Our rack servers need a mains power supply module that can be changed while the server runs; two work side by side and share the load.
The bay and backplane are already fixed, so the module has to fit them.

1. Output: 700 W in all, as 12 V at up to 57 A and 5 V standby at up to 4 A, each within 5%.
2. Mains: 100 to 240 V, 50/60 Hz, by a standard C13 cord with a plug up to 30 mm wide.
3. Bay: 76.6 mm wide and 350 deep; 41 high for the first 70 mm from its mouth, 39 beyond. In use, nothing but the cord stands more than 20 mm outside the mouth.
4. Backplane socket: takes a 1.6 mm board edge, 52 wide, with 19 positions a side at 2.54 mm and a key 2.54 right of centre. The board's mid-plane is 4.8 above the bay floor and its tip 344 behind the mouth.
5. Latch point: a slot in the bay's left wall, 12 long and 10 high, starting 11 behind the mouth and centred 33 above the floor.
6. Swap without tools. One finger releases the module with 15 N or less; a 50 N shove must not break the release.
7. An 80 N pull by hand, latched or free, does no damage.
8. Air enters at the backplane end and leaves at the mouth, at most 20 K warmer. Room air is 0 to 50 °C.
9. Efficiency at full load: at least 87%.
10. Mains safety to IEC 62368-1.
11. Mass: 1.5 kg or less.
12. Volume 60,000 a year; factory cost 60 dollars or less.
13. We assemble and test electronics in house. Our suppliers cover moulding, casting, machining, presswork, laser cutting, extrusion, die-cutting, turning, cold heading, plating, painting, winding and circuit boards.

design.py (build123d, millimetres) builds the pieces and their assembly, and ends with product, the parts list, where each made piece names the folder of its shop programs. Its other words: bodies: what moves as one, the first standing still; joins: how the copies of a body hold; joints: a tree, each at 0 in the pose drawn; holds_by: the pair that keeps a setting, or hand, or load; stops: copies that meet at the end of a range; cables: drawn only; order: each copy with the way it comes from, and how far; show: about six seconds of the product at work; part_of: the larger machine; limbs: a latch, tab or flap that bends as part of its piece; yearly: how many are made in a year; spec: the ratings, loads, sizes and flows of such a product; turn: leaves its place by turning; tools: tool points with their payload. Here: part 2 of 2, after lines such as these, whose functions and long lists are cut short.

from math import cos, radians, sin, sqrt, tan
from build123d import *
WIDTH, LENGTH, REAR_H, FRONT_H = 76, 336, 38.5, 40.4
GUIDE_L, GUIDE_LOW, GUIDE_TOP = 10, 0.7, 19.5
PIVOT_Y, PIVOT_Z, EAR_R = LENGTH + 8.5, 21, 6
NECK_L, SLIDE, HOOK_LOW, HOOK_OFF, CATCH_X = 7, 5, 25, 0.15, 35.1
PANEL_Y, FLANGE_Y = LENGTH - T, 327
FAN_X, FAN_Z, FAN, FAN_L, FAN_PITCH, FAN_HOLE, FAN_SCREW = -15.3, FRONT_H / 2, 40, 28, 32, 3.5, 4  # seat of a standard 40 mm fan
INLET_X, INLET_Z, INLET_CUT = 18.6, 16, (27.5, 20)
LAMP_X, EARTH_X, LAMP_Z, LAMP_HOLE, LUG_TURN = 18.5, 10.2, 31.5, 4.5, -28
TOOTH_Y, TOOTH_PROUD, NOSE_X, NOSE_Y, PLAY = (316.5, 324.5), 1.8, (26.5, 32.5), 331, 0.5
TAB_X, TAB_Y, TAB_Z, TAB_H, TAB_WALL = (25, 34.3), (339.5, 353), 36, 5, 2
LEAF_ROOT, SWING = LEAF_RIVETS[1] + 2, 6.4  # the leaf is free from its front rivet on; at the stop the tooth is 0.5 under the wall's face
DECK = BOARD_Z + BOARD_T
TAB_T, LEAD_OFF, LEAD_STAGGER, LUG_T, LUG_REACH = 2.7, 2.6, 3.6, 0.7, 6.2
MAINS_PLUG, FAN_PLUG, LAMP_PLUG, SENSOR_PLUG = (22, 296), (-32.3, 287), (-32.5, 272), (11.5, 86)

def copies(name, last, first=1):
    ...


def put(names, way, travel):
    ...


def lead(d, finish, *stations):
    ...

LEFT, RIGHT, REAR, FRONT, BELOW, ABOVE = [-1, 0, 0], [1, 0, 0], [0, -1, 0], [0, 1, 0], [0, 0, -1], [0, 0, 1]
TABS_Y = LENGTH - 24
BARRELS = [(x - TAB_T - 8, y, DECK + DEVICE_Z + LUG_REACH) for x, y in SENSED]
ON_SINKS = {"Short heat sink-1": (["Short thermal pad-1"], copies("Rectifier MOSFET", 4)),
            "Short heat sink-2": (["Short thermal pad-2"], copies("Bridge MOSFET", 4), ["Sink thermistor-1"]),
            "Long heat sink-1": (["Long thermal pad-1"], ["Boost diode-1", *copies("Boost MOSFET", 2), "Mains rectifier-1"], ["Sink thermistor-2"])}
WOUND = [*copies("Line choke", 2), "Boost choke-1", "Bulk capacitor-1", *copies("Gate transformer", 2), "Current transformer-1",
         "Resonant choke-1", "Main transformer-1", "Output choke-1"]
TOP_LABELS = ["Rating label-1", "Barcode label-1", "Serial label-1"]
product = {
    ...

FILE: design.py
    # The inlet's three leads are soldered to its tabs and sleeved. Its earth pin is down, so line is the pin at -x, and goes to the fuse.
    # The lamp's leads cross far behind the fan, in a sleeve that is glued down on the first X capacitor.
    "cables": [  # line, neutral, earth, fan, thermistors and lamp; cores in one sleeve are one cable, and the plugs are left off
        lead(2.4, "brown plastic", ((INLET_X - 7, TABS_Y, INLET_Z + 2), REAR), ((INLET_X, 304, 28), RIGHT), ((MAINS_PLUG[0] + 7.9, MAINS_PLUG[1], DECK), BELOW)),
        lead(2.4, "blue plastic", ((INLET_X + 7, TABS_Y, INLET_Z + 2), REAR), ((MAINS_PLUG[0] + 1, 302, 23), REAR), ((*MAINS_PLUG, DECK), BELOW)),
        lead(2.4, "green and yellow plastic", ((INLET_X, TABS_Y, INLET_Z - 2), REAR), ((INLET_X - 1, 309, 22), ABOVE),
             ((EARTH_X + LUG_REACH * cos(radians(LUG_TURN)), PANEL_Y - 8.6, LAMP_Z + LUG_REACH * sin(radians(LUG_TURN))), FRONT)),
        lead(2.4, "black plastic", ((FAN_X - 17, PANEL_Y - FAN_L, FAN_Z + 11), REAR), ((*FAN_PLUG, DECK), BELOW)),
        lead(2, "white plastic", (BARRELS[0], LEFT), ((-10, 102, 29), REAR), ((8, 88, 24), RIGHT), ((SENSOR_PLUG[0] + 1, SENSOR_PLUG[1], DECK), BELOW)),
        lead(2, "white plastic", (BARRELS[1], LEFT), ((4, 180, 27), REAR), ((15, 157, 27), REAR), ((15, 100, 27), REAR), ((SENSOR_PLUG[0] + 5, SENSOR_PLUG[1], DECK), BELOW)),
        *[lead(1.2, finish, ((LAMP_X, LENGTH - 9, LAMP_Z + dz), REAR), ((LAMP_X - 2, 302, 34 + dz), REAR), ((3, 289, 30.5 + dz), LEFT), ((-24, 277, 27 + dz), LEFT), ((LAMP_PLUG[0], LAMP_PLUG[1] - 1 - dz, DECK), BELOW))
          for finish, dz in (("red plastic", -1), ("white plastic", 1))]],
    "order": [
        {"put": ["Base-1"]},
        put(copies("Standoff", 8), BELOW, 10),
        {"group": "panel", "steps": [{"put": ["Front panel-1"]}, put(["Earth stud-1"], FRONT, 12)]},
        put(["@panel"], FRONT, 40),
        put(copies("Panel rivet", 2), LEFT, 10), put(copies("Panel rivet", 4, 3), RIGHT, 10),
        {"group": "latch", "steps": [{"put": ["Latch leaf-1"]}, put(["Release tab-1"], FRONT, 15)]},
        {**put(["@latch"], ABOVE, 15), "turn": {"at": [sum(NOSE_X) / 2, PANEL_Y, TAB_Z], "axis": ABOVE, "angle": -15}},
        put(copies("Leaf rivet", 2), RIGHT, 10),
        put(["Liner-1"], ABOVE, 45),
        *[{"group": f"sink {n + 1}", "steps": [{"put": [sink]}, *[put(layer, LEFT, 15) for layer in (*layers, copies("Sink screw", 4 * n + 4, 4 * n + 1))]]}
          for n, (sink, layers) in enumerate(ON_SINKS.items())],
        {"group": "control", "steps": [{"put": ["Control card-1"]}, put(["Control header-1"], RIGHT, 10)]},
        {"group": "standby", "steps": [{"put": ["Standby card-1"]}, put(["Standby header-1"], LEFT, 10), put(["Standby transformer-1"], LEFT, 20)]},
        {"group": "board", "steps": [{"put": ["Main board-1"]}, put(WOUND, ABOVE, 35), *[put([f"@sink {n}"], ABOVE, 35) for n in (1, 2, 3)],
                                     put(copies("Foot screw", 6), BELOW, 15), put(["@control"], ABOVE, 35), put(["@standby"], ABOVE, 35)]},
        {"put": ["@board"], "path": [[0, 0, 1.5], [0, -320, 0]]},
        put(copies("Toothed washer", 8), ABOVE, 40), put(copies("Board screw", 8), ABOVE, 40),
        put(["Fan frame-1", "Fan rotor-1"], ABOVE, 45), put(copies("Fan screw", 4), FRONT, 20),
        put(["Mains inlet-1"], FRONT, 30), put(["Toothed washer-9"], REAR, 10), put(["Earth lug-1"], REAR, 12), put(["Earth nut-1"], REAR, 12), put(["Status lamp-1"], FRONT, 15),
        {"group": "lid", "steps": [{"put": ["Cover-1"]}, put(["Cover liner-1"], BELOW, 20)]},
        {"put": ["@lid"], "path": [[0, -SLIDE, 0], [0, 0, 30]]},
        put(copies("Cover screw", 2), ABOVE, 10),
        put(["Handle-1"], FRONT, 25), put(copies("Wave washer", 2), FRONT, 15), put(["Pivot screw-1"], LEFT, 10), put(["Pivot screw-2"], RIGHT, 10),
        put(["Fan patch-1", *TOP_LABELS], ABOVE, 10), put(["Fan patch-2"], BELOW, 10), put(["Warranty label-1"], LEFT, 10)],
    "show": [{"light": True, "seconds": 0.5}, {"move": {"fan": 1800}, "seconds": 2, "steady": True}, {"move": {"handle": 90}, "seconds": 1.2},
             {"move": {"latch": SWING}, "seconds": 0.7}, {"move": {"latch": 0}, "seconds": 0.5}, {"move": {"handle": 0}, "seconds": 1.1}],
    "spec": {
        "size": [WIDTH, PIVOT_Y + EAR_R + GUIDE_L, FRONT_H], "grams": 1300,
        "volts": 230, "watts": 700,  # it takes 100 to 240 V, and the watts are its output
        "mates": [["Mains inlet-1", "C14"], ["Front panel-1", "fan 40 seat"]],
        "swap": {"pull": FRONT, "grip": "Handle-1", "release": "latch", "tools": False},
        "air": {"in": REAR, "watts": 87, "rise": 15},
        "loads": [{"on": "Handle-1", "newtons": 80, "way": FRONT}, {"on": "Mains inlet-1", "newtons": 60, "way": REAR},
                  {"on": "Release tab-1", "newtons": 50, "way": LEFT}]},
}
